Morning. The mills and feed plants we sell to can't find people to stack sacks any more, so I want us to build a four-axis palletizing robot arm on its own stand, with a gripper for sacks. Plan on 1,000 a year. The work is 25 kg paper sacks of wheat gluten, up to 790 × 440 mm and 90 to 150 mm thick. They arrive lengthwise on a roller conveyor with rollers at 80 mm pitch and 30 mm gaps. The arm picks one up, turns about 120° and lays it down level, 600 times an hour. Finished loads stand up to 2.3 m above the floor, with sack centres up to 1.9 m from the arm's turning axis. The pallets ride on their own conveyor, and its height can be set to suit.

Customers will want to hang other tools on it too, so rate the arm for 110 kg at 2.4 m, gripper included, with the standard ISO 9409-1-125-6-M10 tool face. It may take 1.5 m square of floor. Their lift trucks carry 1.5 t, so nothing may come off the lorry heavier than that. The halls are full of fine dust and get wiped down wet. There is 400 V three-phase and air at 6 bar. The control cabinet is a separate job. If somebody gets caught, the shift must be able to let each axis go by hand with the drives off.

I'd like the works cost under 28,000 euros, stand and gripper included. We have the usual machine builder's shop: machining, sheet metal, welding, paint and assembly. Foundries, moulders, forges, gear cutters, hardeners and board makers are all within a day's drive.

---

**What the sacks ask of the arm**

There are two load cases. The rating is 110 kg at 2.4 m. The daily job is about 60 kg of gripper and sack at 1.9 m, once every 6 s. The first sizes the shoulder, the second the waist motor.

I take a lower arm of 945 mm and an upper arm of 1,025 mm. The shoulder stands 260 mm ahead of the waist axis, and the tool axis 220 mm ahead of the wrist pivot. With the arms opened to 160° they span 1,940 mm, so the reach is 260 + 1,940 + 220 = 2,420 mm.

The height of the load sets the stand. At 1.9 m out, the opening gripper's tines can rise to about 1.27 m above the face the arm stands on. They must pass over a 2.3 m load with some 0.3 m to spare, so the stand is 1,330 mm high. The tines then work between about 0.6 and 2.6 m above the floor. A lower stand would reach lower pallets but lose the same height at the top. As the pallet conveyor's height is free, I favour the top.

**Keeping weight off the elbow**

A motor and reducer at the elbow would be the simplest way to move the upper arm. They weigh 28 + 45 = 73 kg, and at 945 mm they add 680 N m to the shoulder. I put that drive on the shoulder axis instead, opposite the lower arm's own. It turns a 400 mm crank, and a rod carries the motion to a 400 mm tail on the upper arm.

With the lower arm almost level, about 245 kg hangs at the elbow: 245 × 9.81 × 0.945 = 2,270 N m. The lower arm's own weight brings that to about 2,700 N m. The upper arm asks about 1,550 N m of the crank. A 24 N m motor through a 185:1 cycloidal reducer at 85% gives about 3,750 N m, so neither axis needs a balancing spring or cylinder. The reducer is rated at 3,900 N m. Both shoulder axes get the same motor, ratio and cast motor flange, which serves the price.

The rod is loaded worst at the drive's 9,000 N m peak with the linkage 20° from its dead line: 9,000 / (0.4 × sin 20°) = 66 kN. Its I-section, 56 × 48 mm with a 12 mm web, has about 1,300 mm², so it sees about 50 MPa.

The sack must stay level. A fifth motor at the wrist could do it, but would add cost and weight at the far end. Two more rods do it passively, by way of a triangular link at the elbow. Their lever arms are 330 mm, set 31° above the rearward level, and 280 mm, set 40° above the forward level. At those angles neither rod comes closer than 19° to its dead line anywhere in the travel.

**Turning it all, with a hole in the middle**

A motor on the waist axis would block the cables. I use a hollow 36:1 reducer and set the motor beside it, with a 34-tooth pinion on a 118-tooth gear, for 125:1 in all. That gives about 2,000 N m continuously and 5,000 N m at peak.

On sack duty the turning inertia is about 550 kg m². Starting at 5 rad/s² takes 2,750 N m, under the reducer's 3,100 N m. At 145°/s a 120° swing lasts 1.3 s. Four such starts and stops in 6 s average 1,600 N m (rms). Two such swings would leave 3.3 s for lowering, gripping, lifting and release; with the slower swing that a sack needs, it is 2.8 s.

The wrist motor with its 57:1 reducer gives 240 N m. Gripper and sack have about 4.5 kg m², and reaching 400°/s in 0.2 s takes 160 N m.

The waist needs a hard stop beyond 165°. At full reach and speed the arm holds about 3.2 kJ. A soft 50 mm pin of S355 meets a lug on the base and bends, and is then replaced.

**Castings, pivots and stand**

The base, frame, arms, crank, link and rods are sand-cast ductile iron. Welded plate would need many pieces, jigs and straightening, while at 1,000 a year the patterns pay. Cores make the arms hollow, with 12 mm walls below and 9 mm above, and every bearing seat is bored from outside. The wrist housing is aluminium A356, because its weight loads all three main axes. The motor covers are die-cast, 4,000 a year in two sizes.

The passive pivots run on opposed taper roller bearings in three catalogue sizes, behind lip seals and caps that keep the dust out. Spacers or locknuts set their preload.

The stand is welded from steel tube 152.4 mm wide. Welding pulls it out of true, and milling the whole frame would need a large machine. So its 31.75 mm top plate is machined by itself, then shimmed and bolted on twelve pads. Eight M24 bolts hold the arm, and two sleeves locate it. Arm and stand therefore travel separately.

**Holding a paper sack**

Suction leaks through dusty paper and would need a blower. Two claws instead pass eight 12.7 mm tines a side through the 30 mm roller gaps. A 63 mm cylinder closes them with 1,680 N, and a link makes them move together. In the swing the sack is thrown sideways at about 15.5 m/s², or 390 N. A presser pushes it onto the tines with 390 N rated and 480 N at most. With the sack's weight, and friction of 0.35 above and below, that holds 360 to 420 N. There is no sure margin, so the pad has rubber facings, and with a sack the controller holds the waist to 100°/s and 2.5 rad/s². A 120° swing then takes 1.9 s instead of 1.3 s. That halves the throw to about 190 N and leaves 2.8 s of the cycle for the rest.

**Cables, hose and safe release**

Eight lines rise through the waist in one bundle. It hangs free for 810 mm, so 165° of turn means 204° a metre, or 390° if only the upright 425 mm twists. I specify cables rated for 450° a metre. The lines for wrist and tool run on inside both arms, clamped from outside. A bought swivel below the flange passes air and signals to the gripper.

Each motor has a brake. A board in the frame's left cheek releases each one by its own button, under a rubber guard. Its 24 V supply is separate from the drives.

**Putting it together**

The waist is built first and bolted to the stand. Crank and lower arm are joined on the bench and hoisted between the cheeks. The lower arm's reducer screws are driven through the open right cheek and the crank's bore, and only then does the crank's own reducer go in. Upper arm, wrist and rods follow, then the harness, and the gripper as one unit. Gauge-pin holes set each axis to zero. Oil plugs, motor covers and the board cover are reached from outside, except the waist reducer's drain, which is reached from below through the hole in the top plate.

**Check against the brief**

- 110 kg at 2.4 m: met for reach (2,420 mm) and static torque. Starts at peak torque exceed the reducers' ratings (5,000 against 3,100 N m at the waist, 9,000 against 3,900 N m at the shoulder, 600 against 410 N m at the wrist), so at that load the controller plans starts and stops within the ratings. That slows the arm: at full reach the shoulder keeps 3,900 - 2,700 = 1,200 N m for speeding up. The supplier must still approve the peaks for an emergency stop.
- 600 sacks an hour: to be tested. The swings fit.
- Sack size: met for thickness, and for length, as the gripper is open at both ends; to be tested for width. A 440 mm sack has only 2 mm a side between the claws' lower bars. If it bulges under the presser and jams there, the bars must move outward. The presser covers 90 to 150 mm.
- Roller conveyor: met for pitch and gaps, with 8 mm free on each side of a tine. Its side frames must stand at least 650 mm apart, because the tips dip between the rollers from outside the sack.
- Sack held through the swing: to be tested with dusty paper. If it slips, the swing is slowed further, and the 600 an hour must be tested again.
- Laid down level: to be tested. The rods keep the gripper level, but beside a sack already laid the tines must open above it, and the new one drops by almost 0.2 m.
- 2.3 m load at 1.9 m: met, with 0.3 m clear.
- 1.5 m square of floor: met. The feet cover 1.36 m, and the plugs stand out a few millimetres more. Sixteen M20 floor anchors keep the stand from tipping; their pull, and the floor it needs, have still to be worked out.
- 1.5 t per lift: met, at about 925 kg for the arm and 800 kg for the stand.
- Tool face: met for bolt holes, pilot, dowel and rim on the arm's flange, once the swivel is unbolted. The flange is 176 mm across, as its gauge-pin hole lies 82 mm from the axis. A tool that grips the standard's 160 mm rim wouldn't go over that, so the last 8 mm at the tool's end are turned down to 160. A tool hung below the swivel needs the swivel's own hole pattern.
- 400 V and 6 bar: met. All four motors are 400 V types, and the cylinders give their 1,680 N and 480 N at 6 bar.
- Release by hand: to be tested. The brakes' buttons work while the cabinet's 24 V is on. The arm must be propped first. I set the cabinet's builder two terms: while the drives are off, the cabinet shorts the shoulder motors' windings, so that a released arm sinks instead of falling, and it keeps the 24 V up by battery. The sinking speed is to be tested.
- Dust and wet wiping: missed for explosive dust, and to be tested for wiping. The arm's bearings, motors and boards are sealed, but the gripper's plain bushes are not. Gluten dust can explode, so the whole robot, with its brakes, moving parts and static charge, must be rated for the halls' dust zone (ATEX category 3D at least), which costs more. The customers must name the zone; then motors, brakes, valves, switches and earthing have to be chosen and assessed for it.
- 28,000 euros: not costed. Motors, reducers, castings, cables and shop hours have to be priced before release. Shared shoulder drives, passive levelling, sand castings and catalogue bearings serve it.

These weak spots stay open. The pallet's deck must stand about 0.6 m high, which the buyer has yet to confirm; on a floor-level pallet the first sacks would drop some 0.45 m. The crank's strength is missed: its sharpest notches may see about 250 MPa at peak torque, an estimate to be checked with strain gauges. Ductile iron endures about 200 MPa and a broken crank drops the upper arm, so these notches need larger radii. How large, and where the crank has room for them between lower arm and cheek, has still to be worked out. Small shrinkage cavities may remain in the upper arm's 9 mm walls, so the first castings are to be X-rayed, and the mould's feeders changed if any show. The flange axis has only software limits. That does for the swivel, which turns endlessly, but customers must be asked whether a tool with hoses of its own needs a hard stop. The torsion cables are a special purchase. Some short machined edges must be broken by hand.

The model that follows has neither the crank's larger radii nor the rating for the dust zone. It can't be released until both are settled, the price and the anchors are worked out, and the loaded swing and the letting go by hand are tested.

design.py (build123d, millimetres) builds the pieces and their assembly, and ends with product, the parts list, where each made piece names the folder of its shop programs. Its other words: bodies: what moves as one, the first standing still; joins: how the copies of a body hold; joints: a tree, each at 0 in the pose drawn; after: joints that move first; loose: taken away before the rest moves; loops: pins that close a linkage; couples: gears, screws, belts and cables; order: each copy with the way it comes from, and how far; show: about six seconds of the product at work; stands: false if it is held, hung or bolted down; mounted: what a wall, door or bench holds; yearly: how many are made in a year; spec: the ratings, loads, sizes and flows of such a product; drives: what moves each axis; tools: tool points with their payload; harnesses: wires and cables with their ends, holds and runs, cut to length. Part 1 of 5:

FILE: design.py
"""Four-axis palletizing robot, 110 kg at 2.4 m, on a welded pedestal, with a claw gripper for sacks."""
import math
from collections import defaultdict, namedtuple
from functools import cache

from build123d import *


# Axes. Each link has x forward or along it, and y to the robot's left.
SHOULDER_X, SHOULDER_Z = 260, 742.5
LOWER_L, UPPER_L, CRANK_L = 945, 1025, 400
TOOL_X, TOOL_Z = 220, -251.5
REAR_ARM, REAR_ANGLE = 330, 149  # lower levelling loop
FRONT_ARM, FRONT_ANGLE = 280, 40  # upper levelling loop
RANGES = {"axis 1": (-165, 165), "axis 2": (-40, 85), "axis 3": (-20, 120), "axis 4": (-300, 300)}
POSE = {"axis 1": 73, "axis 2": 10, "axis 3": 45, "axis 4": -163}
BASE_TURN = 90
DRAFT = 1.5
LEAD_IN = 0.6
CUT_EDGE, TORCH_EDGE, CAST_EDGE = 0.5, 1.5, 1  # chamfers where a hand meets laser-cut or routed plate, torch-cut plate, and the rim of a faced boss
PRESS = 0.04  # interference of pressed shafts and outer rings
SLIDE = 0.02  # g6 seats, on which inner rings are pushed by hand
PITCH = {3: 0.5, 4: 0.7, 5: 0.8, 6: 1, 8: 1.25, 10: 1.5, 12: 1.75, 16: 2, 20: 2.5, 24: 3}
FINE = 1.5  # pitch of locknuts, sockets and oil plugs
CORE = {3: 2.5, 4: 3.3, 5: 4.2, 6: 5, 8: 6.8, 10: 8.5, 12: 10.2, 16: 14, 24: 21}
CLEAR = {3: 3.2, 4: 4.5, 5: 5.5, 6: 6.6, 8: 9, 10: 11, 12: 13.5, 16: 17.5, 20: 24, 24: 30}
CLINCH = {4: (5.4, 7.9), 5: (6.4, 8.7)}  # shank and body of self-clinching nuts
CLINCH_IN, CLINCH_H = 0.9, 2  # their lengths
OIL_PLUG, WRIST_PLUG, PORT_THREAD, SPOT_DEPTH, COPPER_T = 20, 12, 17, 2, 1.5  # ports for DIN 910 and DIN 906 plugs
GASKET_T, GASKET_GAP = 1.5, 1.2  # free and squeezed
O_RING_GROOVE = 2.3  # for a cord of 3

# Pedestal
PED_W, PED_H = 1170, 1330
TUBE, TUBE_WALL, TUBE_R, BEAM_H = 152.4, 6.35, 12.7, 101.6
TOP_T, FOOT_T, FOOT_W, ANCHOR_GRID = 31.75, 19.05, 340, 260
RAIL_Z = 400
HAND_HOLE, HAND_HOLE_EDGE = 400, 3  # under the base
FOOT_SEAT_D, FOOT_SEAT = 80, 2  # milled in one plane
TOP_W, TOP_SCREW_SEAT = 1162, 15  # the top plate is machined by itself, and bolted on between the gussets
REST_W, REST_T, REST_PITCH, SHIM_W, SHIM_T, SHIM_SLOT = 146, 25.4, 440, 100, 1, 32  # the twelve pads that it is shimmed flat on
GUSSET_T, GUSSET_H, GUSSET_GAP, GUSSET_INSET = 6.35, 455, 260, 10
RIB_T, RIB_W, RIB_H, RIB_LAND = 9.53, 85, 185, 20
LEG_TOP = PED_H - TOP_T - SHIM_T - REST_T
LEG_AT, SPAN, LEG_L = (PED_W - TUBE) / 2, PED_W - 2 * TUBE, LEG_TOP - FOOT_T

# Base and connector box
BASE_HALF, BASE_FLAT, BASE_LEAN, BASE_WALL = 320, 140, 6, 20
BASE_RIM, BASE_FOOT, BASE_TOP, BASE_SEAT = 12, 47, 190, 225
BASE_CEILING, BASE_UNDER, BASE_HOLE = 165, 180, 94
BASE_BOSS_D = 430
BASE_FOOT_PLAN = [(280, -135, 5), (372, -135, 20), (440, -72, 30), (440, 72, 30), (372, 135, 20), (280, 135, 5)]
BASE_RIB_Y, BASE_RIB = 120, [(30, 270, 374, 25), (184, 276, 321, 19)]  # rows: z, from, to, thickness
BASE_PCD, BASE_PAIR, SLEEVE_D, SLEEVE_L, SLEEVE_IN, SLEEVE_ROOM = 800, 15, 45, 28, 7, 2
DIMPLE_R, DIMPLE_D, DIMPLE_PITCH, RIM_NOTCH = 260, 40, 15, 14
STOP_R, STOP_D, STOP_OUT, STOP_LUG = 292, 50, 125, (56, 96, 85)
STOP_IN, STOP_HEAD, STOP_PLAY = 100, (56, 6), 0.2
BOX_T, BOX_FRONT, BOX_BACK, BOX_HALF, BOX_NECK, BOX_EAVE, BOX_LIP = 2.28, -322, -590, 240, 125, -647, 18
BOX_WINDOW, BOX_WINDOW_Z, BOX_GRID, LUG_T = (150, 110), 90, (104, 212), 1
GLAND_D, GLAND_THREAD, GLAND_L = 50, 14, 26
PANEL_SIZE, PANEL_PITCH, PANEL_RIM = (150, 160), 155, 18  # the three plates that close the box
POWER_AT, SIGNAL_AT, USER_AT, AIR_AT = (10, 4), (-35, -17), (-35, 38), (10, 38)  # from the middle of their plates
POWER_CUTOUT, POWER_GRID = (36, 88), (32, 103)  # heavy-duty connector, size 16B

# Frame
RING_D, RING_Z, RING_H, NECK_D = 520, 305, 45, 460
DRAIN_BOSS = (-15, 329, 44, 40, 6)  # on the ring: x, z, width, height, corner radius
DECK_Z, DECK_TOP, DECK_PAD, NOSE_Z, NOSE_HALF = 400, 435, 440, 345, 45
NOSE_RECESS, NOSE_BLOCK = (286, 382, 134, 22, 9), (388, 445, 56, 60, 8)  # x, z, length, height, corner radius
CHEEK_IN, CHEEK_OUT, CHEEK_R, CHEEK_SEAT = 160, 240, 185, 205
EAR_Y, EAR_T, LIFTING_EYE, CREST_T, CREST_X, CREST_Z = 167, 22, (180, 107), 26, (35, 105), 202  # on the rim of each cheek, from the shoulder axis
CHEEK_RIB = [(82, 802, 9), (41, 873, 7)]
WAIST_ANGLE, WAIST_SEAT, WAIST_PAD = 118, 445, 192
CHAMBER_D, DECK_HOLE, PINION_HOLE, DECK_POCKET = 358, 106, 110, (218, 0, 56, 150, 20)
GEAR_M, PINION_Z, CENTRE_Z, GEAR_W, GEAR_Z = 2.5, 34, 118, 30, 362
GEAR_BEARING, GEAR_BEARING_Z, GEAR_BOSS = (120, 150, 16), 398, 180  # 61824, above the centre gear
PINION_HUB, PINION_L, PINION_PLAY, BACKLASH, KEY_PLAY = 56, 73, 0.02, 0.15, 0.3
PINION_WASHER, PINION_WASHER_T = (10.5, 44), 7  # it spans the pinion's bore, and draws the hub against the motor shaft's shoulder
BAY_X, BAY_Z, BAY_W, BAY_H, BAY_WALL, BAY_FLOOR, BAY_FACE = 235, 483, 320, 176, 20, 175, 295  # room for the boards
BAY_HOLE, BAY_HOLE_D, BAY_BUNDLE = (225, 485), 50, 19
SLOT_AT, SLOT_SIZE, SLOT_EDGE, CHEEK_POCKET = (230, 482), (135, 56), 4, (220, 508, 310, 126, 30)
BUFFER_L, BUFFER_W, BUFFER_H, BUFFER_HOLES, BUFFER_SEAT, LEDGE_W = 60, 50, 50, 32, 8, 62
BUFFER_R, BUFFER_Y, BUFFER_TILT, HEEL_AT, OVERRUN = 180, 130, 25, 262, 2  # the buffers are met OVERRUN degrees past each end of a range
LEDGE, PILLAR = [(33, 0, 3), (-34, 0, 3), (-75, -62, 6), (-57, -83, 6), (33, -18, 12)], [(33, 0, 3), (-33, 0, 3), (-45, -75, 3), (33, -90, 3)]  # under the buffers, from their seats
ZERO_PIN, ZERO_R, ZERO_ANGLES, WAIST_ZERO_R, WRIST_ZERO_PIN, WRIST_ZERO_R = 10, 198, (70, 120), 248, 6, 82  # holes that a gauge pin joins when an axis stands at 0
CABLE_TUBE_D, CABLE_TUBE_BORE, CABLE_TUBE_L, CABLE_TUBE_FLANGE = 100, 88.9, 230, (120, 7.7)
BASE_PILOT, TUBE_SEAT, TUBE_DOWEL, TUBE_DOWEL_R, TUBE_O_RING = 7, 211, 5, 54, 95

# Drives
Motor = namedtuple("Motor", "side length cover pcd screw pilot shaft reach")
WAIST_MOTOR = Motor(180, 195, 30, 215, 12, 130, 32, 55)
ARM_MOTOR = Motor(180, 290, 30, 215, 12, 130, 32, 55)
WRIST_MOTOR = Motor(130, 150, 25, 155, 8, 95, 19, 40)
MOTOR_FOOT, MOTOR_SEAM = 20, 95
MOTOR_PILOT_L = 4
ENTRY_SIZE, ENTRY_SCREWS, ENTRY_BOX = (31, 52, 14), 40, 34  # the split gland of each motor, and the box that carries it on the upright ones
ENTRY_HOLES = [(0, 4.5), (-4, -6), (4, -6)]  # for the cables of power, brake and resolver
ENTRY_WAY, RESOLVER_D, RESOLVER_H = (23, 26), 52, 23  # the plugs pass this way, to their sockets on the resolver's cap
POWER_CABLE_D, WRIST_CABLE_D, BRAKE_CABLE_D, DATA_CABLE_D, TOOL_CABLE_D = 11.9, 6.9, 4.6, 5, 5.9
TORSION = 450  # degrees a metre each way that the cables of the arm are rated for
Reducer = namedtuple("Reducer", "flange low high body length pcd screws screw carrier spigot out_pcd out_screws out_screw drain")
WAIST_REDUCER = Reducer(460, 55, 80, 370, 105, 425, 16, 12, 300, 160, 250, 12, 16, 17)
ARM_REDUCER = Reducer(330, 65, 90, 280, 98, 305, 16, 12, 220, 100, 140, 12, 16, 0)
CRANK_REDUCER = ARM_REDUCER._replace(spigot=168, out_pcd=194, out_screws=18, out_screw=12)  # its screws pass through the carrier
WRIST_REDUCER = Reducer(190, 21, 39, 146, 60, 170, 8, 8, 110, 40, 86, 6, 10, 5)
CARRIER_SEAT, WAIST_SKIRT, CARRIER_DOWEL, DOWEL_IN, DOWEL_OUT = 78, 30, 8, 8, 10  # seat of the through screws and dowels
DOWEL_LAND, DOWEL_RELIEF = 1.2, 25  # a dowel beside a pilot is a diamond pin, so that their distance may be 0.17 off: its lands, and the angle of its flats
OUTPUT_Y = CHEEK_SEAT - ARM_REDUCER.low
ADAPTER_RIM, ADAPTER_H, ADAPTER_HUB, ADAPTER_ROOM, OIL_PLUG_R = 20, 50, 272, 240, 108
WAIST_RATIO, ARM_RATIO, WRIST_RATIO = 36, 185, 57  # of the reducers
FLANGE_D, FLANGE_T, FLANGE_PORT = 176, 27.5, 17
FLANGE_RIM = (160, 8)  # diameter h8 of ISO 9409-1-125, and its length at the tool's end; the zero hole needs the full width behind it
FLANGE_SEAT = 16  # the screw heads lie behind the tool's spigot
FLANGE_PCD, FLANGE_PILOT, FLANGE_DOWEL = 125, 80, 10  # holes and pilot of ISO 9409-1-125-6-M10

# Arms. Rows: x, y from and to, z from and to, corner radius
HUB_R, HUB_HALF, HUB_GAP, HUB_FLOOR, HUB_RECESS, HUB_HOLE, LUG_R = 145, 100, 58, 84, 172, 88, 212
ROD_NOTCH = (100, 74)  # x and z of the notch in the hub that the drive rod lies in at full stretch
LOWER_WALL, CROTCH = 12, 785
LOWER_ROWS = [(20, -96, 96, -138, 100, 22), (110, -96, 96, -146, 70, 22), (200, -96, 96, -146, 50, 22), (300, -97, 97, -141, 42, 22), (450, -99, 99, -130, 42, 22),
              (600, -103, 103, -116, 50, 22), (750, -110, 110, -98, 61, 20), (850, -113, 113, -82, 68, 16), (LOWER_L, -114, 114, -72, 72, 14)]
LOWER_WINDOW = (550, -42, 220, 66, 3)  # x, z, length, height, slope
LOWER_CLAMPS, LOWER_CLAMP_Z = [(480, 48), (630, 65)], 20  # x and outer face of each pad
LOWER_BUFFER = (275, 0, 46)  # it meets the floor of the crank's fork when the arms fold
STRETCH, STRETCH_GAP, STRETCH_AT, STRETCH_BUFFER_H = 160, 2, (62, 55), 25  # just past the widest angle between the arms, both ears of the tail land on buffers, this far from their pin and the middle
UPPER_WALL, UPPER_HALF, CABLE_GAP, ELBOW_R, ELBOW_CORE = 9, 62, 20, 40, 42
UPPER_ROWS = [(x, -UPPER_HALF, UPPER_HALF, z0, z1, 18) for x, z0, z1 in [(-262, 22, 80), (-190, 22, 148), (-90, 22, 186), (35, 25, 192), (220, 32, 178), (480, 22, 148), (740, -6, 112), (900, -32, 80), (UPPER_L, -54, 54)]]
UPPER_WINDOWS = [(85, 117, 205, 52, -3), (635, 64, 128, 52, -7), (885, 27, 116, 40, -9)]
UPPER_CLAMPS = [(307, 97), (786, 46)]
UPPER_TAPS = [(235, 128), (235, 90), (728, 72), (728, 34)]  # for the user's equipment
UPPER_BOSSES = [(-62, 102), (-110, 102)]
TAIL_OUTLINE = [(0, 0, 55), (175, -140, -160), (215, 52, 14), (0, 50, 24), (-CRANK_L, 0, 55), (-200, -190, -200)]
TAIL_EYE = (-298, 52)
FORK_IN, FORK_OUT = 35, 70
CRANK_ROWS = [(-CRANK_L, -68, 68, -57, 57, 12), (-345, -74, 68, -68, 48, 12), (-290, -118, 62, -78, 34, 12), (-240, -136, 22, -82, 18, 12), (-195, -136, -46, -86, 0, 12), (-150, -136, -88, -92, -20, 11),
              (-110, -136, -108, -98, -40, 9)]
WEB_T, WEB_SLOPE, WEB_TIP = 52, 10, (-330, 20)  # the crank's web lies between the lower arm and the cheek
CRANK_POCKET, CRANK_POCKET_DEPTH = [(-277, -26, 27), (-212, -42, 19)], 96  # it hollows the neck into a box
FORK_FLOOR = [(-335, -100, 10), (-335, -24, 10), (-296, -2, 20), (-200, -34, 20), (-150, -34, 10)]
ELBOW_HUB, WRIST_HUB = 72, 65
LINK_HUB, LINK_IN, LINK_OUT = 140, 196, 240
WRIST_SEAT, WRIST_DECK, WRIST_UNDER, WRIST_BACK, WRIST_R, EAR_IN, EAR_OUT = -120, -158, -185, 116, 103, 76, 120
WRIST_CLAMP, WRIST_CLAMP_WALL = (72, -70), 52
STAY_AT, STAY_L, STAY_STUD = (140, -88), 100, 20

# Pivots
Taper = namedtuple("Taper", "bore od width cone cup roller angle lean apex")
EAR_BEARING = Taper(50, 90, 21.75, 20, 17, 9.4, 16, 14.1, -128)  # 30210
FORK_BEARING = Taper(40, 68, 19, 19, 14.5, 6.6, 13.9, 12.4, -114)  # 32008
EYE_BEARING = Taper(30, 55, 17, 17, 13, 5.9, 16, 14.1, -77)  # 32006
HUB_BEARING = (200, 250, 24)  # 61840
SIDE_GAP = 4
EAR_CUP, EAR_FACE, SHAFT_COLLAR, SHAFT_OUT, SHAFT_SEAT, ELBOW_IN, WRIST_IN = 18, 63, 3, 53, 35, 60, 28  # from the hub's face
COLLAR_D, EAR_BORE, SEAL_D, SEAL_W, EYE_SEAL, LINK_SHAFT_SEAL = 62, 66, 72, 8, (62, 7), (100, 10)
ELBOW_BOSS, ELBOW_COVER_RIM, ELBOW_COVER_BOSS = 120, (100, 4), (60, 14)
LINK_CUPS, LINK_TRACK, TRACK_LEAD, LINK_END = (99, 128), 48, (44.5, 5), 158  # the seals ride up a cone of 19 degrees onto their track
EYE_R, EYE_W, EYE_CUPS, PIN_IN, PIN_TRACK, PIN_OUT, PIN_SEAT = 47, 60, (29, 33), 26, 40, 58, 47
DRIVE_EYE_R, DRIVE_EYE_W, FORK_CUP, FORK_PIN_D, FORK_HEAD, FORK_PIN_END, FORK_SHIM = 55, 62, 3, 50, (62, 5), 40, 1

# Wiring
CLAMP_AXIS, CLAMP_W, CLAMP_HOLES, BRANCH_D = 45, 30, 34, 17
TRUNK_D, TRUNK_GRIP, TRUNK_HOLES = 30, 34, 46  # eight lines pass the gland, and sixteen the clamp on the frame
LEAD_D, TWIN_D, CLIP_W, CLIP_WALL, CLIP_LEGS = 16, 23, 15, 2.8, 2.2  # P-clips for one motor's lead, and for two
BAY_LUG = (72, 530, 30, 52, 8)  # a clip's seat: x, z, width, height, corner radius
SLOT_LUG, TWIN_CLIP_AT = (208, 466, 24, 72, 6), (105, 119)
SHEET_T = 3.04
TRUNK_CLAMP, RISER_CLAMP = (110, 515), (236, 610)
BOARD_T, STANDOFF_D, STANDOFF_L = 1.6, 4.2, 12
MEASURING_BOARD, MEASURING_AT = (150, 56), (200, 517)
BRAKE_BOARD, BRAKE_AT = (130, 54), (250, 450)
BUTTON_PITCH, BUTTON_DROP, BUTTON_D, GUARD_SIZE = 24, 8, 17, (128, 38)
SPARE_AT, SPARE_D = (318, 530), 16  # a plugged hole in the cover, for the user's socket
BATTERY_AT, BATTERY_SIZE = (330, 500), (56, 36, 20)

# Gripper: x along the sack, z down from the tool flange is negative
SWIVEL_H, SWIVEL_PORT, SWIVEL_SEAT = 60, 122, 25
GRIPPER_PILOT, GRIPPER_GRID, GRIPPER_DOWEL_X = 50, (40, 168), 80
PLATE_T, PLATE_LONG, PLATE_WIDE = 12.7, (460, 250), (326, 476)
BLOCK_X, BLOCK_H, BLOCK_BOLTS, BLOCK_FOOT = 140, 33.3, 95, 14  # UCP204-12
CLAW_Y, CLAW_SHAFT_D, CLAW_SHAFT_L, CLAW_SWING = 170, 19.05, 380, 54
PLATE_Z = -SWIVEL_H - PLATE_T
CLAW_Z = PLATE_Z - BLOCK_H
SWING_X, SWING_T, SYNC_T, CLAW_HUB_R, CROSS_PIN = 178, 15.88, 19.05, 20, 6
BAR, BAR_L, BAR_OUT, BAR_DROPS = 25.4, 620, 65, (84, 174)
TINES, TINE_PITCH, TINE_D, TINE_DROP, TINE_REACH, TINE_BEND = 8, 80, 12.7, 264, 175, 40
LEVER_X, LEVER_L, LEVER_T, LEVER_EYE, BUSH_D, BUSH_L = 80, 55, 12.7, 12, 12, 12
SHOULDER_D, SHOULDER_L, SHOULDER_THREAD, CLEVIS_GAP, CLEVIS_DEEP, WASHER_T = 10, 30, 13, 13.5, 24, 1.6  # each lever stands in a clevis, as wide as its screw's shoulder is long
CLAW_CYLINDER, CLAW_ROD, CLAW_STROKE, SWITCH_SIZE = 63, 20, 100, (6, 28, 8)
PRESS_STROKE, PRESS_OUT, PRESS_BODY, PAD_SIZE, FACING_SIZE, FACING_X = 75, 14, (48, 112, 112), (420, 200), (124, 190, 4), 104
PRESS_BORE, PRESS_ROD, PRESS_GUIDE, PRESS_RODS, PRESS_PLATE, PRESS_SEAT, KEY_HOLE = 32, 14, 20, 78, 10, 6, 20
SACK_L, SACK_W = 790, 440
VALVE_AT, REGULATOR_AT = (-192, 0), (-55, -190)

UP, DOWN, LEFT, RIGHT, FRONT, BACK = Rot(0, 0, 0), Rot(180, 0, 0), Rot(-90, 0, 0), Rot(90, 0, 0), Rot(0, 90, 0), Rot(0, -90, 0)
ON = (Align.CENTER, Align.CENTER, Align.MIN)
UNDER = (Align.CENTER, Align.CENTER, Align.MAX)


# ---------------------------------------------------------------- sketches and features

def polar(r, angle):
    return r * math.cos(math.radians(angle)), r * math.sin(math.radians(angle))


def circle_of(place, count, pcd, start=None):
    """Places on a bolt circle; the first lies half a pitch from x unless start says otherwise."""
    return [place * Pos(*polar(pcd / 2, (180 / count if start is None else start) + 360 * k / count)) for k in range(count)]


def grid_of(place, wide, high):
    return [place * Pos(x, y) for x in sorted({-wide / 2, wide / 2}) for y in sorted({-high / 2, high / 2})]


def raised(places, z):
    return [place * Pos(0, 0, z) for place in places]


def both_sides(x, y, z):
    return [Pos(x, y, z) * LEFT, Pos(x, -y, z) * RIGHT]


def side(y):
    """The plane of a side view: x forward, z up."""
    return Plane.XZ.offset(-y)


def outline(plane, circles):
    """The outline that runs anticlockwise round circles (u, v, r); a negative r is a hollow."""
    pairs = list(zip(circles, circles[1:] + circles[:1]))
    normals = [math.atan2(b[1] - a[1], b[0] - a[0]) - math.acos((a[2] - b[2]) / math.dist(a[:2], b[:2])) for a, b in pairs]
    rim = lambda c, angle: (c[0] + c[2] * math.cos(angle), c[1] + c[2] * math.sin(angle))
    with BuildSketch(plane) as sketch:
        with BuildLine():
            for k, (here, following) in enumerate(pairs):
                start, end = normals[k - 1], normals[k]
                turn = (end - start) % math.tau if here[2] > 0 else -((start - end) % math.tau)
                ThreePointArc(rim(here, start), rim(here, start + turn / 2), rim(here, end))
                Line(rim(here, end), rim(following, end))
        make_face()
    return sketch.sketch


def cornered(corners):
    """The circles that round the corners (u, v, r) of an anticlockwise polygon."""
    circles = []
    for k, (u, v, r) in enumerate(corners):
        back, on = ((Vector(*corners[i % len(corners)][:2]) - Vector(u, v)).normalized() for i in (k - 1, k + 1))
        centre = Vector(u, v) + (back + on) * (r / abs(on.cross(back).Z))
        circles.append((centre.X, centre.Y, math.copysign(r, on.cross(back).Z)))
    return circles


def oblong(u, v, wide, high, r):
    return [(u + i * (wide / 2 - r), v + j * (high / 2 - r), r) for i, j in ((-1, -1), (1, -1), (1, 1), (-1, 1))]


def slab(plane, circles, height, edge=0, draft_angle=DRAFT, back_edge=0):
    """A drafted pad on the plane (behind it, if height is negative), with its rims rounded."""
    way = plane.z_dir * math.copysign(1, height)
    with BuildPart() as pad:
        extrude(outline(plane, circles), abs(height), dir=way)
        if draft_angle:
            draft([f for f in pad.faces() if abs(f.normal_at().dot(way)) < 0.5], Plane(plane.origin, z_dir=way), draft_angle)
        for radius, end in ((edge, -1), (back_edge, 0)):
            if radius:
                fillet(pad.faces().sort_by(Axis((0, 0, 0), way))[end].edges(), radius)
    return pad.part


def parted(y, circles, half, edge=0):
    """Two drafted pads back to back, on the parting plane at y."""
    return slab(side(y), circles, half, edge) + slab(side(y), circles, -half, edge)


def turned(profile):
    """A solid of revolution about z, from corners (diameter, z)."""
    with BuildPart() as part:
        with BuildSketch(Plane.XZ):
            Polygon(*[(d / 2, z) for d, z in profile], align=None)
        revolve(axis=Axis.Z)
    return part.part


def ring(bore, d, low, high):
    return turned([(bore, low), (d, low), (d, high), (bore, high)])


def boss(d, depth, draft_angle=3, edge=0):
    """A cast boss whose face, d across, lies on z = 0; edge chamfers its rim."""
    flank = lambda down: (d + 2 * down * math.tan(math.radians(draft_angle)), -down)
    return turned([(0, 0), (0, -depth), flank(depth), *[flank(edge)] * bool(edge), (d - 2 * edge, 0)])


def even(rows, count):
    """Rows at even steps, on curves that pass through the given ones and never overshoot them."""
    rates = [[(v - u) / (b[0] - a[0]) for u, v in zip(a, b)] for a, b in zip(rows, rows[1:])]
    slopes = [rates[0], *([2 * p * q / (p + q) if p * q > 0 else 0 for p, q in zip(a, b)] for a, b in zip(rates, rates[1:])), rates[-1]]
    out = []
    for i in range(count):
        x = rows[0][0] + (rows[-1][0] - rows[0][0]) * i / (count - 1)
        k = sum(row[0] < x for row in rows[1:-1])
        h = rows[k + 1][0] - rows[k][0]
        t = (x - rows[k][0]) / h
        out.append([(1 + 2 * t) * (1 - t) ** 2 * a + t * (1 - t) ** 2 * h * p + t * t * (3 - 2 * t) * b + t * t * (t - 1) * h * q for a, b, p, q in zip(rows[k], rows[k + 1], slopes[k], slopes[k + 1])])
    return out


def beam_section(x, y0, y1, z0, z1, r, crowned):
    """A rounded box section, drafted along y: both ways from its middle if crowned, or else all the way from y0."""
    y, fall = (y0 + y1) / 2, (y1 - y0) / 2 * math.tan(math.radians(2.5))
    first, middle, last = (fall, 0, fall) if crowned else (0, fall, 2 * fall)
    halves = [[(y, z0 + middle), (y1, z0 + last), (y1, z1 - last), (y, z1 - middle)], [(y, z1 - middle), (y0, z1 - first), (y0, z0 + first), (y, z0 + middle)]]
    with BuildSketch(Plane.YZ.offset(x)) as sketch:
        with BuildLine():
            for half in halves:
                FilletPolyline(*half, radius=r)
        make_face()
    return sketch.sketch.face()


def beam(rows, count=14, crowned=True, barrel=None):
    """A smooth beam along x through rows; barrel names the end (0 or -1) that closes round a pivot along y."""
    with BuildPart() as part:
        sections = [beam_section(*row, crowned) for row in even(rows, count)]
        loft(sections)
        if barrel is not None:
            upper_half = sections[barrel].split(Plane.XY, keep=Keep.TOP)
            revolve(upper_half, Axis((rows[barrel][0], 0, 0), (0, 1 if barrel else -1, 0)), 180)
    return part.part


def inside(rows, wall):
    return [(x, y0 + wall, y1 - wall, z0 + wall, z1 - wall, max(r - wall, 8)) for x, y0, y1, z0, z1, r in rows]


def window(x, z, length, height, slope, half):
    """The room of a cored window, right through an arm."""
    return Pos(x, 0, z) * Rot(0, -slope, 0) * parted(0, oblong(0, 0, length + 3, height + 3, min(height / 2 - 2, 23)), half)


def lug_corners(start, end):
    """The rim of a lug on a hub, from one angle to another."""
    return [(*polar(LUG_R, start), 5), (*polar(LUG_R / math.cos(math.radians(end - start) / 2), (start + end) / 2), 0.8 * LUG_R), (*polar(LUG_R, end), 5)]


def o_ring_groove(bore):
    return ring(bore - 1, bore + 7, 0, O_RING_GROOVE)


def strip(plane, points, thick):
    """The section of a folded sheet, along its middle line; the inner radius is one thickness."""
    with BuildSketch(plane) as sketch:
        with BuildLine():
            FilletPolyline(*points, radius=1.5 * thick)
        trace(line_width=thick)
    return sketch.sketch


def gear_outline(teeth):
    """Involute teeth of 20 degrees, the first one on +x."""
    pitch, pressure = GEAR_M * teeth / 2, math.radians(20)
    base, root, tip = pitch * math.cos(pressure), pitch - 1.25 * GEAR_M, pitch + GEAR_M
    involute = lambda a: math.tan(a) - a
    half = lambda r: math.degrees((math.pi * GEAR_M / 2 - BACKLASH) / 2 / pitch + involute(pressure) - involute(math.acos(min(base / r, 1))))
    radii = [max(base, root), pitch, tip]
    with BuildLine() as tooth:
        for way in (-1, 1):
            ThreePointArc(*[polar(r, way * half(r)) for r in radii])
            if base > root:
                Line(polar(root, way * half(root)), polar(base, way * half(root)))
        Line(polar(tip, -half(tip)), polar(tip, half(tip)))
        Line(polar(root, half(root)), polar(root, 360 / teeth - half(root)))
    return Face(Wire([Rot(0, 0, 360 * k / teeth) * edge for k in range(teeth) for edge in tooth.edges()]))


# A machined feature. Its places lie at its mouth, with z pointing out of the metal.
# face: a round face, clear for depth above it; pocket: milled; recess: milled, with its rim chamfered; seat: H7, with a lead-in; drill, ream, tap, tap through; port: drilled, with a fine thread at its mouth.
Cut = namedtuple("Cut", "name kind places d depth")


@cache
def cutter(kind, d, depth):
    point = lambda across, z: [(across, z), (0, z - 0.3 * across)]
    if kind == "face":
        return ring(0, d, 0, depth)
    if kind in ("seat", "recess"):
        return turned([(0, 0), (d + 2 * LEAD_IN, 0), (d, -LEAD_IN), (d, -depth), (0, -depth)])
    if kind == "tap":
        return turned([(0, 0), (d, 0), (d, -depth), (CORE[d], -depth), *point(CORE[d], -depth - 2 * PITCH[d])])
    if kind == "port":
        return turned([(0, 0), (d, 0), (d, -PORT_THREAD), (d - FINE, -PORT_THREAD), *point(d - FINE, -depth - LEAD_IN)])
    if kind == "ream":
        return turned([(0, 0), (d, 0), *point(d, -depth - LEAD_IN)])
    return ring(0, d, -depth, 0)


def machine(cuts):
    """Takes the features out of the part that is being built."""
    if cuts:
        add([place * cutter(cut.kind, cut.d, cut.depth) for cut in cuts for place in cut.places], mode=Mode.SUBTRACT)


def port_cuts(seat, depth):
    """An oil port in a cast wall; seat lies on its spot face."""
    return [Cut("plug face", "pocket", raised([seat], SPOT_DEPTH), OIL_PLUG + 8, SPOT_DEPTH), Cut("oil port", "port", [seat], OIL_PLUG, depth)]


def ear_cuts(hub, face_d, seal=(0, 0)):
    """The bore of a fork's ear; seal is the diameter and width of a second seal, at its mouth."""
    at = lambda z: raised([hub], z)
    step = [Cut("seal step", "seat", at(EAR_FACE), *seal)] if seal[0] else []
    return [Cut("ear face", "face", at(EAR_FACE), face_d, 4), *step, Cut("bearing seat", "seat", at(EAR_FACE - seal[1]), EAR_BEARING.od - PRESS, EAR_FACE - seal[1] - EAR_CUP),
            Cut("seal seat", "seat", at(EAR_CUP), SEAL_D, EAR_CUP - SEAL_W), Cut("seal shoulder", "pocket", at(SEAL_W), EAR_BORE, SEAL_W - SIDE_GAP + 1)]


def dowel_of(reducer, face=UP):
    """Where the dowel stands that clocks a reducer's carrier; its drain lies opposite."""
    return face * Pos(reducer.out_pcd / 2, 0)


def drain_of(reducer, face=UP):
    return face * Pos(-reducer.out_pcd / 2, 0)


def dowel_cut(reducer, face):
    return Cut("carrier dowel", "ream", [dowel_of(reducer, face)], CARRIER_DOWEL - 0.03, DOWEL_IN + 1)


def buffer_screws(*seats):
    return [place for seat in seats for place in grid_of(seat, BUFFER_HOLES, 0)]


def zero_hole(y, angle):
    x, z = polar(ZERO_R, angle)
    return Pos(x, y, z) * (LEFT if y > 0 else RIGHT)


def pin_cuts(places, thread=20, kind="tap"):
    return [Cut("pin face", "face", places, 76, 4), Cut("pin seat", "seat", places, EYE_BEARING.bore, PIN_IN + 1), Cut("pin lock screw", kind, raised(places, -PIN_IN - 1), 10, thread)]


def fork_cuts(x):
    faces = both_sides(x, FORK_OUT, 0)
    return [Cut("fork face", "face", faces, 86, 4), Cut("pin head", "recess", faces, FORK_HEAD[0] + 1, FORK_HEAD[1]), Cut("pin seat", "seat", raised(faces, -FORK_HEAD[1]), FORK_PIN_D, FORK_OUT - FORK_IN - FORK_HEAD[1] + 1)]


def pair_cuts(place, bearing, ends, cups, face_d, seal, sealed_ends=1):
    """Two opposed bearing seats along the place's z, with a shoulder between them, and a step for each seal."""
    mouths = [place * Pos(0, 0, ends[0]) * DOWN, place * Pos(0, 0, ends[1])]
    depths, steps = (cups[0] - ends[0], ends[1] - cups[1]), (seal[1], seal[1] * (sealed_ends - 1))
    return [Cut("eye face", "face", mouths, face_d, 4), Cut("seal step", "seat", mouths[:sealed_ends], *seal),
            *[Cut("bearing seat", "seat", raised([mouth], -step), bearing.od - PRESS, depth - step) for mouth, depth, step in zip(mouths, depths, steps)],
            Cut("shoulder", "pocket", [place * Pos(0, 0, cups[0]) * DOWN], bearing.od - 6, cups[1] - cups[0] + 1)]


# ---------------------------------------------------------------- castings

REAR_PIN, FRONT_PIN = polar(REAR_ARM, REAR_ANGLE), polar(FRONT_ARM, FRONT_ANGLE)
BASE_BOLTS = [Pos(*polar(BASE_PCD / 2, corner + way * BASE_PAIR / 2)) for corner in (45, 135, 225, 315) for way in (-1, 1)]
SLEEVES = [BASE_BOLTS[2], BASE_BOLTS[5]]
BOX_FACE = Pos(BOX_FRONT, 0, (BASE_RIM + BASE_TOP) / 2) * BACK
BOX_SCREWS, EARTH_SCREW = grid_of(BOX_FACE, *BOX_GRID), BOX_FACE * Pos(0, -BOX_GRID[1] / 2)
CARRIER_SCREWS = circle_of(Pos(0, 0, BASE_UNDER) * DOWN, WAIST_REDUCER.out_screws, WAIST_REDUCER.out_pcd)
WAIST_OUTPUT = Pos(0, 0, BASE_SEAT) * Rot(0, 0, 180)  # its drain lies at the front, away from the trunk
WAIST_DRAIN, BASE_ZERO = drain_of(WAIST_REDUCER, WAIST_OUTPUT * Pos(0, 0, BASE_UNDER - BASE_SEAT) * DOWN), Pos(-WAIST_ZERO_R, 0, BASE_SEAT + 20)
BASE_CUTS = [
    Cut("foot pad", "face", [p * DOWN for p in BASE_BOLTS], 74, 4),
    Cut("screw face", "face", [Pos(0, 0, BASE_UNDER) * DOWN], 296, 4),
    Cut("reducer face", "face", [Pos(0, 0, BASE_SEAT)], 326, 4),
    Cut("reducer pilot", "seat", [Pos(0, 0, BASE_SEAT)], WAIST_REDUCER.spigot, BASE_PILOT),
    Cut("tube flange", "pocket", [Pos(0, 0, BASE_SEAT - BASE_PILOT)], CABLE_TUBE_FLANGE[0] + 1, BASE_SEAT - BASE_PILOT - TUBE_SEAT),
    Cut("tube dowel", "ream", [Pos(TUBE_DOWEL_R, 0, TUBE_SEAT)], TUBE_DOWEL - 0.03, TUBE_SEAT - BASE_UNDER),
    Cut("washer face", "pocket", raised(BASE_BOLTS, BASE_FOOT), 50, 2),
    Cut("bolt hole", "pocket", [p * DOWN for p in BASE_BOLTS], CLEAR[24], BASE_FOOT + 1),
    Cut("sleeve seat", "seat", [p * DOWN for p in SLEEVES], SLEEVE_D, SLEEVE_L - SLEEVE_IN + SLEEVE_ROOM),
    Cut("carrier screw", "drill", circle_of(Pos(0, 0, BASE_SEAT), WAIST_REDUCER.out_screws, WAIST_REDUCER.out_pcd), CLEAR[16], BASE_SEAT - BASE_UNDER),
    dowel_cut(WAIST_REDUCER, WAIST_OUTPUT),
    Cut("oil port", "port", [WAIST_DRAIN], OIL_PLUG, BASE_SEAT - BASE_UNDER),
    Cut("zero hole", "ream", [BASE_ZERO], ZERO_PIN, 16),
    Cut("box screw", "tap", BOX_SCREWS, 8, 14),
    Cut("earth screw", "tap", [EARTH_SCREW], 6, 12)]


def octagon_corners(half, flat, r):
    return [(half, -flat, r), (half, flat, r), (flat, half, r), (-flat, half, r), (-half, flat, r), (-half, -flat, r), (-flat, -half, r), (flat, -half, r)]


def octagon(half, flat, r):
    return cornered(octagon_corners(half, flat, r))


def base_rooms(past=0):
    """The hollow under the base, its cable window, its centre hole and the notch in its rim."""
    with BuildPart() as room:
        add(slab(Plane.XY.offset(BASE_RIM - 1), octagon(BASE_HALF - BASE_WALL, BASE_FLAT - 8, 40), BASE_CEILING - BASE_RIM + 1, 12, BASE_LEAN))
        add(turned([(0, 100), (400, 100), (380, BASE_UNDER + 5), (294, BASE_UNDER + 5), (290, BASE_UNDER), (BASE_HOLE, BASE_UNDER), (BASE_HOLE, BASE_SEAT + 1 + past), (0, BASE_SEAT + 1 + past)]))
        extrude(outline(Plane.YZ.offset(-250), oblong(0, BOX_WINDOW_Z, *BOX_WINDOW, 25)), -80 - past)
        with Locations(Pos(0, -BASE_HALF, BASE_RIM) * LEFT):
            Cylinder(RIM_NOTCH / 2, 2 * BASE_WALL, align=ON)
    return room.part


@cache
def base_rib():
    with BuildPart() as rib:
        loft([outline(Plane.XY.offset(z), oblong((start + end) / 2, 0, end - start, thick, 6)) for z, start, end, thick in BASE_RIB])
        fillet(rib.edges().group_by(Axis.Z)[-1], 4)
    return rib.part


@cache
def base_skin():
    with BuildPart() as base:
        add(slab(Plane.XY.offset(BASE_RIM), octagon(BASE_HALF, BASE_FLAT, 45), BASE_TOP - BASE_RIM, 14, BASE_LEAN))
        add(turned([(0, 150), (BASE_BOSS_D + 6, 150), (BASE_BOSS_D, BASE_SEAT - 7), (BASE_BOSS_D - 8, BASE_SEAT - 3), (321, BASE_SEAT - 3), (320, BASE_SEAT), (0, BASE_SEAT)]))
        fillet(base.edges(Select.NEW), 8)
        with PolarLocations(0, 4, 45):
            add(slab(Plane.XY.offset(BASE_RIM), cornered(BASE_FOOT_PLAN), BASE_FOOT - BASE_RIM, 3))
            with Locations((0, BASE_RIB_Y), (0, -BASE_RIB_Y)):
                add(base_rib())
        with Locations(*[p * DOWN for p in BASE_BOLTS]):
            add(boss(68, BASE_RIM + 2))
        add(slab(Plane.XY.offset(BASE_TOP - 14), oblong(-STOP_R, 0, *STOP_LUG[:2], 10), STOP_LUG[2], 5))
        add(slab(Plane.XY.offset(BASE_TOP - 1), oblong(-WAIST_ZERO_R, 0, 76, 34, 8), BASE_ZERO.position.Z - BASE_TOP + 1, 4))
        with Locations(*[(*polar(DIMPLE_R, DIMPLE_PITCH * k), BASE_TOP) for k in range(-10, 11)]):
            add(turned([(0, 0), (0, -3), (DIMPLE_D - 4, -3), (DIMPLE_D, 0)]), mode=Mode.SUBTRACT)
        add(slab(Plane.YZ.offset(BOX_FRONT), oblong(0, (BASE_RIM + BASE_TOP) / 2, 2 * BOX_NECK - 8, BASE_TOP - BASE_RIM - 6, 10), 34, 0, 0))
    return base.part


def make_base():
    with BuildPart() as base:
        add(base_skin())
        add(base_rooms(), mode=Mode.SUBTRACT)
        machine(BASE_CUTS)
    return base.part


WAIST_AT = Pos(*polar(GEAR_M * (PINION_Z + CENTRE_Z) / 2, WAIST_ANGLE), WAIST_SEAT)
CHEEKS = both_sides(SHOULDER_X, CHEEK_SEAT, SHOULDER_Z)
FRAME_PIN = Pos(SHOULDER_X + REAR_PIN[0], -LINK_OUT, SHOULDER_Z + REAR_PIN[1]) * RIGHT
CASE_SCREWS = circle_of(Pos(0, 0, RING_Z) * DOWN, WAIST_REDUCER.screws, WAIST_REDUCER.pcd)
BAY = Pos(BAY_X, BAY_FACE, BAY_Z) * LEFT
BAY_SCREWS = grid_of(BAY, BAY_W - 2 * BAY_WALL, BAY_H - BAY_WALL) + grid_of(BAY, 0, BAY_H - BAY_WALL)
SHOULDER_AT = Pos(SHOULDER_X, 0, SHOULDER_Z)
LUG_BUFFERS = [SHOULDER_AT * Rot(0, BUFFER_TILT, turn) * Pos(BUFFER_R, way * BUFFER_Y, -BUFFER_H) for turn, way in ((0, 1), (180, -1), (0, -1))]  # both ends of axis 2, and the upper end of axis 3
HEEL_BUFFER = SHOULDER_AT * Rot(0, RANGES["axis 3"][0] - OVERRUN + WEB_SLOPE, 0) * Pos(-HEEL_AT, -BUFFER_Y, -HUB_R - BUFFER_H)  # the lower end of axis 3: the crank's web lands on it
FRAME_BUFFERS = [*LUG_BUFFERS, HEEL_BUFFER]
BRACKET_AT = Pos(TRUNK_CLAMP[0], -CLAMP_AXIS - 27, DECK_PAD)
BRACKET_SCREWS = grid_of(BRACKET_AT, 30, 0)
STOP_AT, STOP_MOUTH = Pos(STOP_R, 0, NOSE_Z + STOP_IN), Pos(STOP_R, 0, NOSE_Z) * DOWN
STOP_SCREW = Pos(STOP_R, 0, NOSE_RECESS[1]) * RIGHT
GEAR_SEAT = Pos(0, 0, GEAR_BEARING_Z) * DOWN
WAIST_FILLER = Pos(*polar(CHAMBER_D / 2 - 21, 210), DECK_TOP - SPOT_DEPTH)
WAIST_LEVEL = WAIST_AT * Pos(0, WAIST_PAD / 2 - SPOT_DEPTH, GEAR_Z + GEAR_W / 2 - WAIST_SEAT) * LEFT  # the oil stands up to it, and wets the pinion
CHAMBER_DRAIN = Pos(DRAIN_BOSS[0], RING_D / 2 + 8, DRAIN_BOSS[1]) * LEFT
TWIN_CLIP = Pos(*TWIN_CLIP_AT, DECK_TOP) * Rot(0, 0, 90)  # for the leads of motors 1 and 2
LEAD_CLIPS = [Pos(BAY_LUG[0] - BAY_LUG[2] / 2, CHEEK_IN + 6, BAY_LUG[1] + 10) * Rot(0, 0, -DRAFT) * Pos(0, 108) * BACK,  # motor 2
              Pos(SLOT_LUG[0] + SLOT_LUG[2] / 2, 18 - CHEEK_IN, SLOT_LUG[1]) * FRONT]  # motor 3; it holds the lead in the middle of the slot
FRAME_CUTS = [
    Cut("reducer face", "face", [Pos(0, 0, RING_Z) * DOWN], WAIST_REDUCER.flange + 16, 4),
    Cut("reducer pilot", "seat", [Pos(0, 0, RING_Z) * DOWN], WAIST_REDUCER.body, 27),
    Cut("case screw", "tap", CASE_SCREWS, 12, 23),
    Cut("gear bearing face", "face", [GEAR_SEAT], GEAR_BOSS + 4, 4),
    Cut("gear bearing", "seat", [GEAR_SEAT], GEAR_BEARING[1] + SLIDE, GEAR_BEARING[2]),
    Cut("gear bearing relief", "pocket", raised([GEAR_SEAT], -GEAR_BEARING[2]), GEAR_BEARING[1] - 7, 2),
    Cut("stop pin face", "face", [STOP_AT], STOP_D + 34, 4),
    Cut("stop pin seat", "pocket", [STOP_AT], STOP_D, STOP_IN + 1),
    Cut("seal face", "face", [Pos(0, 0, DECK_PAD)], 136, 4),
    Cut("tube seal", "seat", [Pos(0, 0, DECK_PAD)], 120, 13),
    Cut("motor face", "face", [WAIST_AT], 246, 4),
    Cut("motor pilot", "seat", [WAIST_AT], WAIST_MOTOR.pilot, 8),
    Cut("motor screw", "tap", circle_of(WAIST_AT, 4, WAIST_MOTOR.pcd), 12, 23),
    Cut("bracket face", "face", [BRACKET_AT], 58, 4),
    Cut("bracket screw", "tap", BRACKET_SCREWS, 8, 16),
    Cut("stop screw", "tap through", raised([STOP_SCREW], NOSE_HALF - 7), 10, NOSE_HALF - 6 - STOP_D / 2),
    Cut("clip screw", "tap", [TWIN_CLIP, *LEAD_CLIPS], 6, 12),
    Cut("case flange", "pocket", raised(CHEEKS, CHEEK_OUT - CHEEK_SEAT), ARM_REDUCER.flange + 4, CHEEK_OUT - CHEEK_SEAT),
    Cut("case pilot", "seat", CHEEKS, ARM_REDUCER.body, CHEEK_SEAT - CHEEK_IN + 1),
    Cut("case screw", "tap", [p for cheek in CHEEKS for p in circle_of(cheek, ARM_REDUCER.screws, ARM_REDUCER.pcd)], 12, 28),
    *pin_cuts([FRAME_PIN]),
    Cut("buffer screw", "tap", buffer_screws(*FRAME_BUFFERS), 8, 16),
    Cut("lifting eye", "drill", [SHOULDER_AT * p for p in both_sides(LIFTING_EYE[0], EAR_Y + EAR_T, LIFTING_EYE[1])], 24, EAR_T),
    Cut("zero hole", "ream", [Pos(-WAIST_ZERO_R, 0, RING_Z + 3) * DOWN], ZERO_PIN, RING_H),
    Cut("zero hole", "ream", [SHOULDER_AT * zero_hole(EAR_Y + CREST_T, ZERO_ANGLES[0])], ZERO_PIN, CREST_T),
    Cut("zero hole", "ream", [SHOULDER_AT * zero_hole(3 - CHEEK_OUT, ZERO_ANGLES[1])], ZERO_PIN, CHEEK_OUT - CHEEK_IN - 3),
    *port_cuts(WAIST_FILLER, 24),
    *port_cuts(WAIST_LEVEL, (WAIST_PAD - PINION_HOLE) / 2),
    *port_cuts(CHAMBER_DRAIN, (RING_D - CHAMBER_D) / 2 + 12),
    Cut("cover face", "face", [BAY], BAY_W + 60, 4),
    Cut("cover screw", "tap", BAY_SCREWS, 5, 12),
    Cut("cable hole", "pocket", [Pos(BAY_HOLE[0], BAY_FLOOR, BAY_HOLE[1]) * LEFT], BAY_HOLE_D, BAY_FLOOR - CHEEK_IN + 1)]

@cache
def frame_casting():
    """The turning frame as cast, less its machining stock."""
    lug, axis = FRAME_PIN.position, (SHOULDER_X, SHOULDER_Z, CHEEK_R)
    right = [(35, 418, 24), (385, 424, 30), axis, (130, 1240, -300), (lug.X, lug.Z, 56), (-330, 600, -350)]
    left = [(85, 418, 24), (405, 424, 30), axis]
    crest = cornered([(CREST_X[0] - 25, 160, 5), (CREST_X[1] + 30, 110, 5), (CREST_X[1], CREST_Z + 1, 6), (CREST_X[0], CREST_Z + 1, 6)])
    motor = WAIST_AT.position
    with BuildPart() as frame:
        add(turned([(0, RING_Z), (WAIST_REDUCER.flange + 10, RING_Z), (WAIST_REDUCER.flange + 11, RING_Z + 3), (RING_D - 8, RING_Z + 3), (RING_D, RING_Z + 7), (RING_D, RING_Z + RING_H - 6),
                    (RING_D - 12, RING_Z + RING_H), (NECK_D + 16, RING_Z + RING_H + 2), (NECK_D, RING_Z + RING_H + 10), (NECK_D, DECK_Z + 15), (0, DECK_Z + 15)]))
        add(slab(Plane.XY.offset(DECK_Z), [(-4, 0, NECK_D / 2 + 4), (385, -195, 25), (395, 195, 25)], DECK_TOP - DECK_Z, 8, 0, 3))
        add(slab(Plane.XY.offset(RING_Z + 25), oblong(motor.X, motor.Y, WAIST_PAD, WAIST_PAD, 32), WAIST_SEAT - RING_Z - 25, 0, 0, 10))
        add(slab(side(NOSE_HALF), cornered([(200, NOSE_Z + 3, 12), (365, NOSE_Z + 3, 30), (412, 420, 12), (200, 420, 12)]), 2 * NOSE_HALF, 7, 0, 7))
        add(parted(0, oblong(*NOSE_BLOCK), NOSE_HALF, 5))
        add(slab(side(-CHEEK_IN), right, CHEEK_OUT - CHEEK_IN - 3, 14, back_edge=6))
        add(slab(side(CHEEK_IN), left, CHEEK_IN - CHEEK_OUT + 3, 14, back_edge=6))
        add(slab(side(CHEEK_IN + 30), oblong(BAY_X, BAY_Z, BAY_W + 6, BAY_H + 6, 23), CHEEK_IN + 30 - BAY_FACE))
        add(slab(side(4 - CHEEK_OUT), CHEEK_RIB, 5, 2, 25))
        add(slab(side(RING_D / 2 - 10), oblong(*DRAIN_BOSS), -18 - SPOT_DEPTH, 2))
        add(slab(side(CHEEK_IN + 6), oblong(*BAY_LUG), -124, 3))
        add(slab(side(-CHEEK_IN), oblong(*SLOT_LUG), -36, 3, 0))
        for way in (1, -1):
            add(slab(side(way * NOSE_HALF), oblong(*NOSE_RECESS), way * 7, 0, 15) - ring(0, NECK_D + 20, RING_Z, DECK_Z), mode=Mode.SUBTRACT)
            with Locations(SHOULDER_AT):
                add(slab(side(way * EAR_Y), [(*LIFTING_EYE, 28), (90, 125, 20), (155, -40, 20)], -way * EAR_T, 4))
                add(slab(side(way * EAR_Y), crest, -way * CREST_T).split(Plane.XY.offset(CREST_Z), keep=Keep.BOTTOM))
        for seat in FRAME_BUFFERS:
            outward = math.copysign(1, seat.position.Y * Plane(seat).y_dir.Y)
            with Locations(seat):
                add(slab(side(-outward * BUFFER_W / 2), cornered(PILLAR if seat is HEEL_BUFFER else LEDGE), -outward * LEDGE_W, 3, 0, 2))
        for place, d in ((Pos(0, 0, DECK_PAD), 134), (BRACKET_AT, 56), (STOP_AT, STOP_D + 30), (STOP_MOUTH, STOP_D + 20), (FRAME_PIN, 70)):
            with Locations(place):
                add(boss(d, 12))
        add(turned([(0, RING_Z), (CHAMBER_D, RING_Z), (CHAMBER_D, DECK_Z), (CHAMBER_D - 20, DECK_Z + 10), (GEAR_BOSS + 8, DECK_Z + 10), (GEAR_BOSS, GEAR_BEARING_Z), (GEAR_BEARING[1] - 6, GEAR_BEARING_Z),
                    (GEAR_BEARING[1] - 7, DECK_Z + 10), (DECK_HOLE, DECK_Z + 10), (DECK_HOLE, DECK_PAD), (0, DECK_PAD)]), mode=Mode.SUBTRACT)  # gear chamber
        with Locations(WAIST_AT):
            Cylinder(PINION_HOLE / 2, 100, align=UNDER, mode=Mode.SUBTRACT)
        add(slab(side(BAY_FACE), oblong(BAY_X, BAY_Z, BAY_W - 2 * BAY_WALL, BAY_H - 2 * BAY_WALL, 14), BAY_FACE - BAY_FLOOR, 6), mode=Mode.SUBTRACT)
        add(slab(Plane.XY.offset(DECK_TOP), oblong(*DECK_POCKET), -22, 10, 3), mode=Mode.SUBTRACT)
        add(slab(side(-CHEEK_IN), oblong(*CHEEK_POCKET), 52, 3), mode=Mode.SUBTRACT)
        add(slab(side(-CHEEK_IN), oblong(*SLOT_AT, *SLOT_SIZE, 26), 90, 0, 0), mode=Mode.SUBTRACT)
        fillet(frame.edges(Select.NEW), SLOT_EDGE)
    return frame.part


def make_frame():
    with BuildPart() as frame:
        add(frame_casting())
        machine(FRAME_CUTS)
    return frame.part


OUTPUTS, LOWER_EARS, LUG_OUT = both_sides(0, OUTPUT_Y, 0), both_sides(LOWER_L, ELBOW_HUB, 0), BUFFER_Y + WEB_T / 2
LOWER_PADS = [Pos(x, 0, z) * Rot(0, 0, 90) for x, z in LOWER_CLAMPS]
TAIL_PIVOT, TAIL_HOLLOW = TAIL_OUTLINE[-2:]
TAIL_SLOPE = math.degrees(math.asin((TAIL_PIVOT[2] - TAIL_HOLLOW[2]) / math.dist(TAIL_PIVOT[:2], TAIL_HOLLOW[:2])) + math.atan2(TAIL_HOLLOW[1], TAIL_HOLLOW[0] - TAIL_PIVOT[0]))  # of the ears' straight underside
# The two buffers take an overrun of 370 J in 9 mm, at 86 kN. That goes from arm to arm, and leaves the drive rod unbent
STRETCH_SEAT = Pos(LOWER_L, 0, 0) * Rot(0, 180 - STRETCH, 0) * Pos(-CRANK_L, 0, 0) * Rot(0, -TAIL_SLOPE, 0) * Pos(STRETCH_AT[0], 0, -TAIL_PIVOT[2] - STRETCH_GAP - STRETCH_BUFFER_H + polar(STRETCH_AT[1], DRAFT)[1])
STRETCH_BUFFERS = [STRETCH_SEAT * Rot(-way * DRAFT, 0, 0) * Pos(0, way * STRETCH_AT[1]) for way in (-1, 1)]
LOWER_CUTS = [
    Cut("output face", "face", OUTPUTS[:1], 236, 4),
    Cut("output pilot", "seat", OUTPUTS[:1], ARM_REDUCER.spigot, 8),
    Cut("output screw", "drill", circle_of(OUTPUTS[0], ARM_REDUCER.out_screws, ARM_REDUCER.out_pcd), CLEAR[16], OUTPUT_Y - HUB_FLOOR),
    dowel_cut(ARM_REDUCER, OUTPUTS[0]),
    Cut("zero hole", "ream", [zero_hole(LUG_OUT, ZERO_ANGLES[0] - 90)], ZERO_PIN, 16),
    Cut("hub face", "face", [Pos(0, -HUB_HALF, 0) * RIGHT], 276, 4),
    Cut("support bearing", "seat", [Pos(0, -HUB_HALF, 0) * RIGHT], HUB_BEARING[1] - PRESS, HUB_BEARING[2]),
    Cut("screw recess", "pocket", [Pos(0, HUB_GAP, 0) * RIGHT], HUB_RECESS, HUB_FLOOR - HUB_GAP),
    *ear_cuts(LOWER_EARS[0], ELBOW_BOSS + 8),
    *ear_cuts(LOWER_EARS[1], ELBOW_BOSS + 8, LINK_SHAFT_SEAL),
    *[Cut("clamp screw", "drill", grid_of(pad, CLAMP_HOLES, 0), CLEAR[6], pad.position.Z - LOWER_CLAMP_Z) for pad in LOWER_PADS],
    Cut("buffer screw", "tap", buffer_screws(Pos(*LOWER_BUFFER), *STRETCH_BUFFERS), 8, 14)]


def reducer_room(floor):
    """Beside an output face, the room in which the reducer's case stands."""
    return turned([(0, floor), (ARM_REDUCER.body - 2, floor), (ARM_REDUCER.body + 10, floor + 6), (ARM_REDUCER.body + 14, 30), (0, 30)])


@cache
def lower_arm_skin():
    start, end = RANGES["axis 2"][1] + OVERRUN - 90 - BUFFER_TILT, RANGES["axis 2"][0] - OVERRUN + 90 - BUFFER_TILT
    with BuildPart() as arm:
        add(slab(side(LUG_OUT), cornered([(*polar(110, start), 5), *lug_corners(start, end), (*polar(110, end), 5)]), LUG_OUT - HUB_HALF + 20, 3, -1, 3))  # its two radial faces meet the buffers
        with Locations(OUTPUTS[0]):
            add(reducer_room(-10), mode=Mode.SUBTRACT)
        with BuildSketch():
            with BuildLine():
                for way in (-1, 1):
                    FilletPolyline((0, way * (HUB_HALF - 1)), (HUB_R - 2, way * (HUB_HALF - 1)), (HUB_R + 2, 0), radius=7)
                Line((0, 1 - HUB_HALF), (0, HUB_HALF - 1))
            make_face()
        revolve(axis=Axis.Y)
        add(beam(LOWER_ROWS, barrel=-1))
        with Locations(OUTPUTS[0]):
            add(turned([(0, 0), (0, -50), (268, -50), (264, -8), (254, -3), (231, -3), (230, 0)]))
        with Locations(Pos(0, -HUB_HALF, 0) * RIGHT):
            add(boss(270, 5))
        with Locations(*both_sides(LOWER_L, ELBOW_HUB + EAR_FACE, 0)):
            add(boss(ELBOW_BOSS, 30))
        add(slab(Plane.XY.offset(25), oblong(LOWER_BUFFER[0] + 22, 0, 120, 58, 6), LOWER_BUFFER[2] - 25, 2))
        with Locations(STRETCH_SEAT):
            add(parted(0, oblong(0, -14, BUFFER_L + 10, 28, 5), STRETCH_AT[1] + BUFFER_W / 2 + 3, 2))
        for x, z in LOWER_CLAMPS:
            add(slab(Plane.XY.offset(z - 15), oblong(x, 0, 24, 58, 10), 15, 2))
    return arm.part


@cache
def lower_arm_rooms():
    """The core: the hollow, the gaps of hub and fork, and the window. It reaches out of the arm as prints."""
    rows = inside(LOWER_ROWS, LOWER_WALL)
    rows = [(50, -50, 50, -122, 62, 20), (170, -80, 80, -133, 43, 12), *rows[3:6], (700, -88, 88, -68, 45, 10), (CROTCH + 25, -62, 62, -30, 34, 10)]
    gap = ELBOW_HUB + SIDE_GAP
    with BuildPart() as room:
        add(beam(rows, 12))
        for x, z in LOWER_CLAMPS:
            add(slab(Plane.XY.offset(z), oblong(x, 0, 40, 60, 8), LOWER_CLAMP_Z - z), mode=Mode.SUBTRACT)
        add(slab(Plane.XY.offset(LOWER_BUFFER[2]), oblong(LOWER_BUFFER[0], 0, BUFFER_L, 24, 10), -26), mode=Mode.SUBTRACT)
        add(slab(Plane(STRETCH_SEAT), oblong(0, 0, BUFFER_L - 4, 2 * LOWER_ROWS[-1][2], 10), -30, 6), mode=Mode.SUBTRACT)  # a rib from wall to wall
        extrude(outline(Plane.XY, oblong(-50, 0, 280, 2 * HUB_GAP, 45)), 190, both=True)
        extrude(outline(Plane.XY.offset(ROD_NOTCH[1]), oblong(ROD_NOTCH[0], 0, 80, 2 * FORK_IN, 10)), 190 - ROD_NOTCH[1])
        extrude(outline(Plane.XY, oblong(CROTCH + 140, 0, 280, 2 * gap, 20)), 130, both=True)
        add(slab(side(gap - 2), cornered([(600, -126, 12), (CROTCH + 60, -126, 12), (CROTCH + 60, -30, 12)]), 2 * gap - 4, 10, 0, 10))  # the upper arm folds into this scoop
        add(slab(side(gap - 2), cornered([(CROTCH + 40, 40, 6), (CROTCH + 40, 100, 6), (CROTCH - 80, 100, 6), (CROTCH - 80, 69, 6)]), 2 * gap - 4, 4, 0, 4))  # and its tail into this one
        add(window(*LOWER_WINDOW, 140))
        with Locations(OUTPUTS[0]):
            add(turned([(0, 30), (0, -270), (233, -270), (240, -OUTPUT_Y), (HUB_RECESS + 12, 26 - OUTPUT_Y), (HUB_RECESS + 10, HUB_GAP - OUTPUT_Y), (HUB_RECESS - 6, HUB_GAP - OUTPUT_Y),
                        (HUB_RECESS - 8, HUB_FLOOR - OUTPUT_Y - 3), (HUB_HOLE + 4, HUB_FLOOR - OUTPUT_Y - 3), (HUB_HOLE, 30)]))
    return room.part


def make_lower_arm():
    with BuildPart() as arm:
        add(lower_arm_skin())
        add(lower_arm_rooms(), mode=Mode.SUBTRACT)
        machine(LOWER_CUTS)
    return arm.part


SPIGOT = Pos(0, HUB_BEARING[2] - HUB_HALF, 0) * LEFT
SPIGOT_L = HUB_BEARING[2] + 2  # the bearing's inner ring floats on it, so that the two reducers alone place arm and crank along the axis
CRANK_SCREWS = circle_of(OUTPUTS[1], CRANK_REDUCER.out_screws, CRANK_REDUCER.out_pcd)
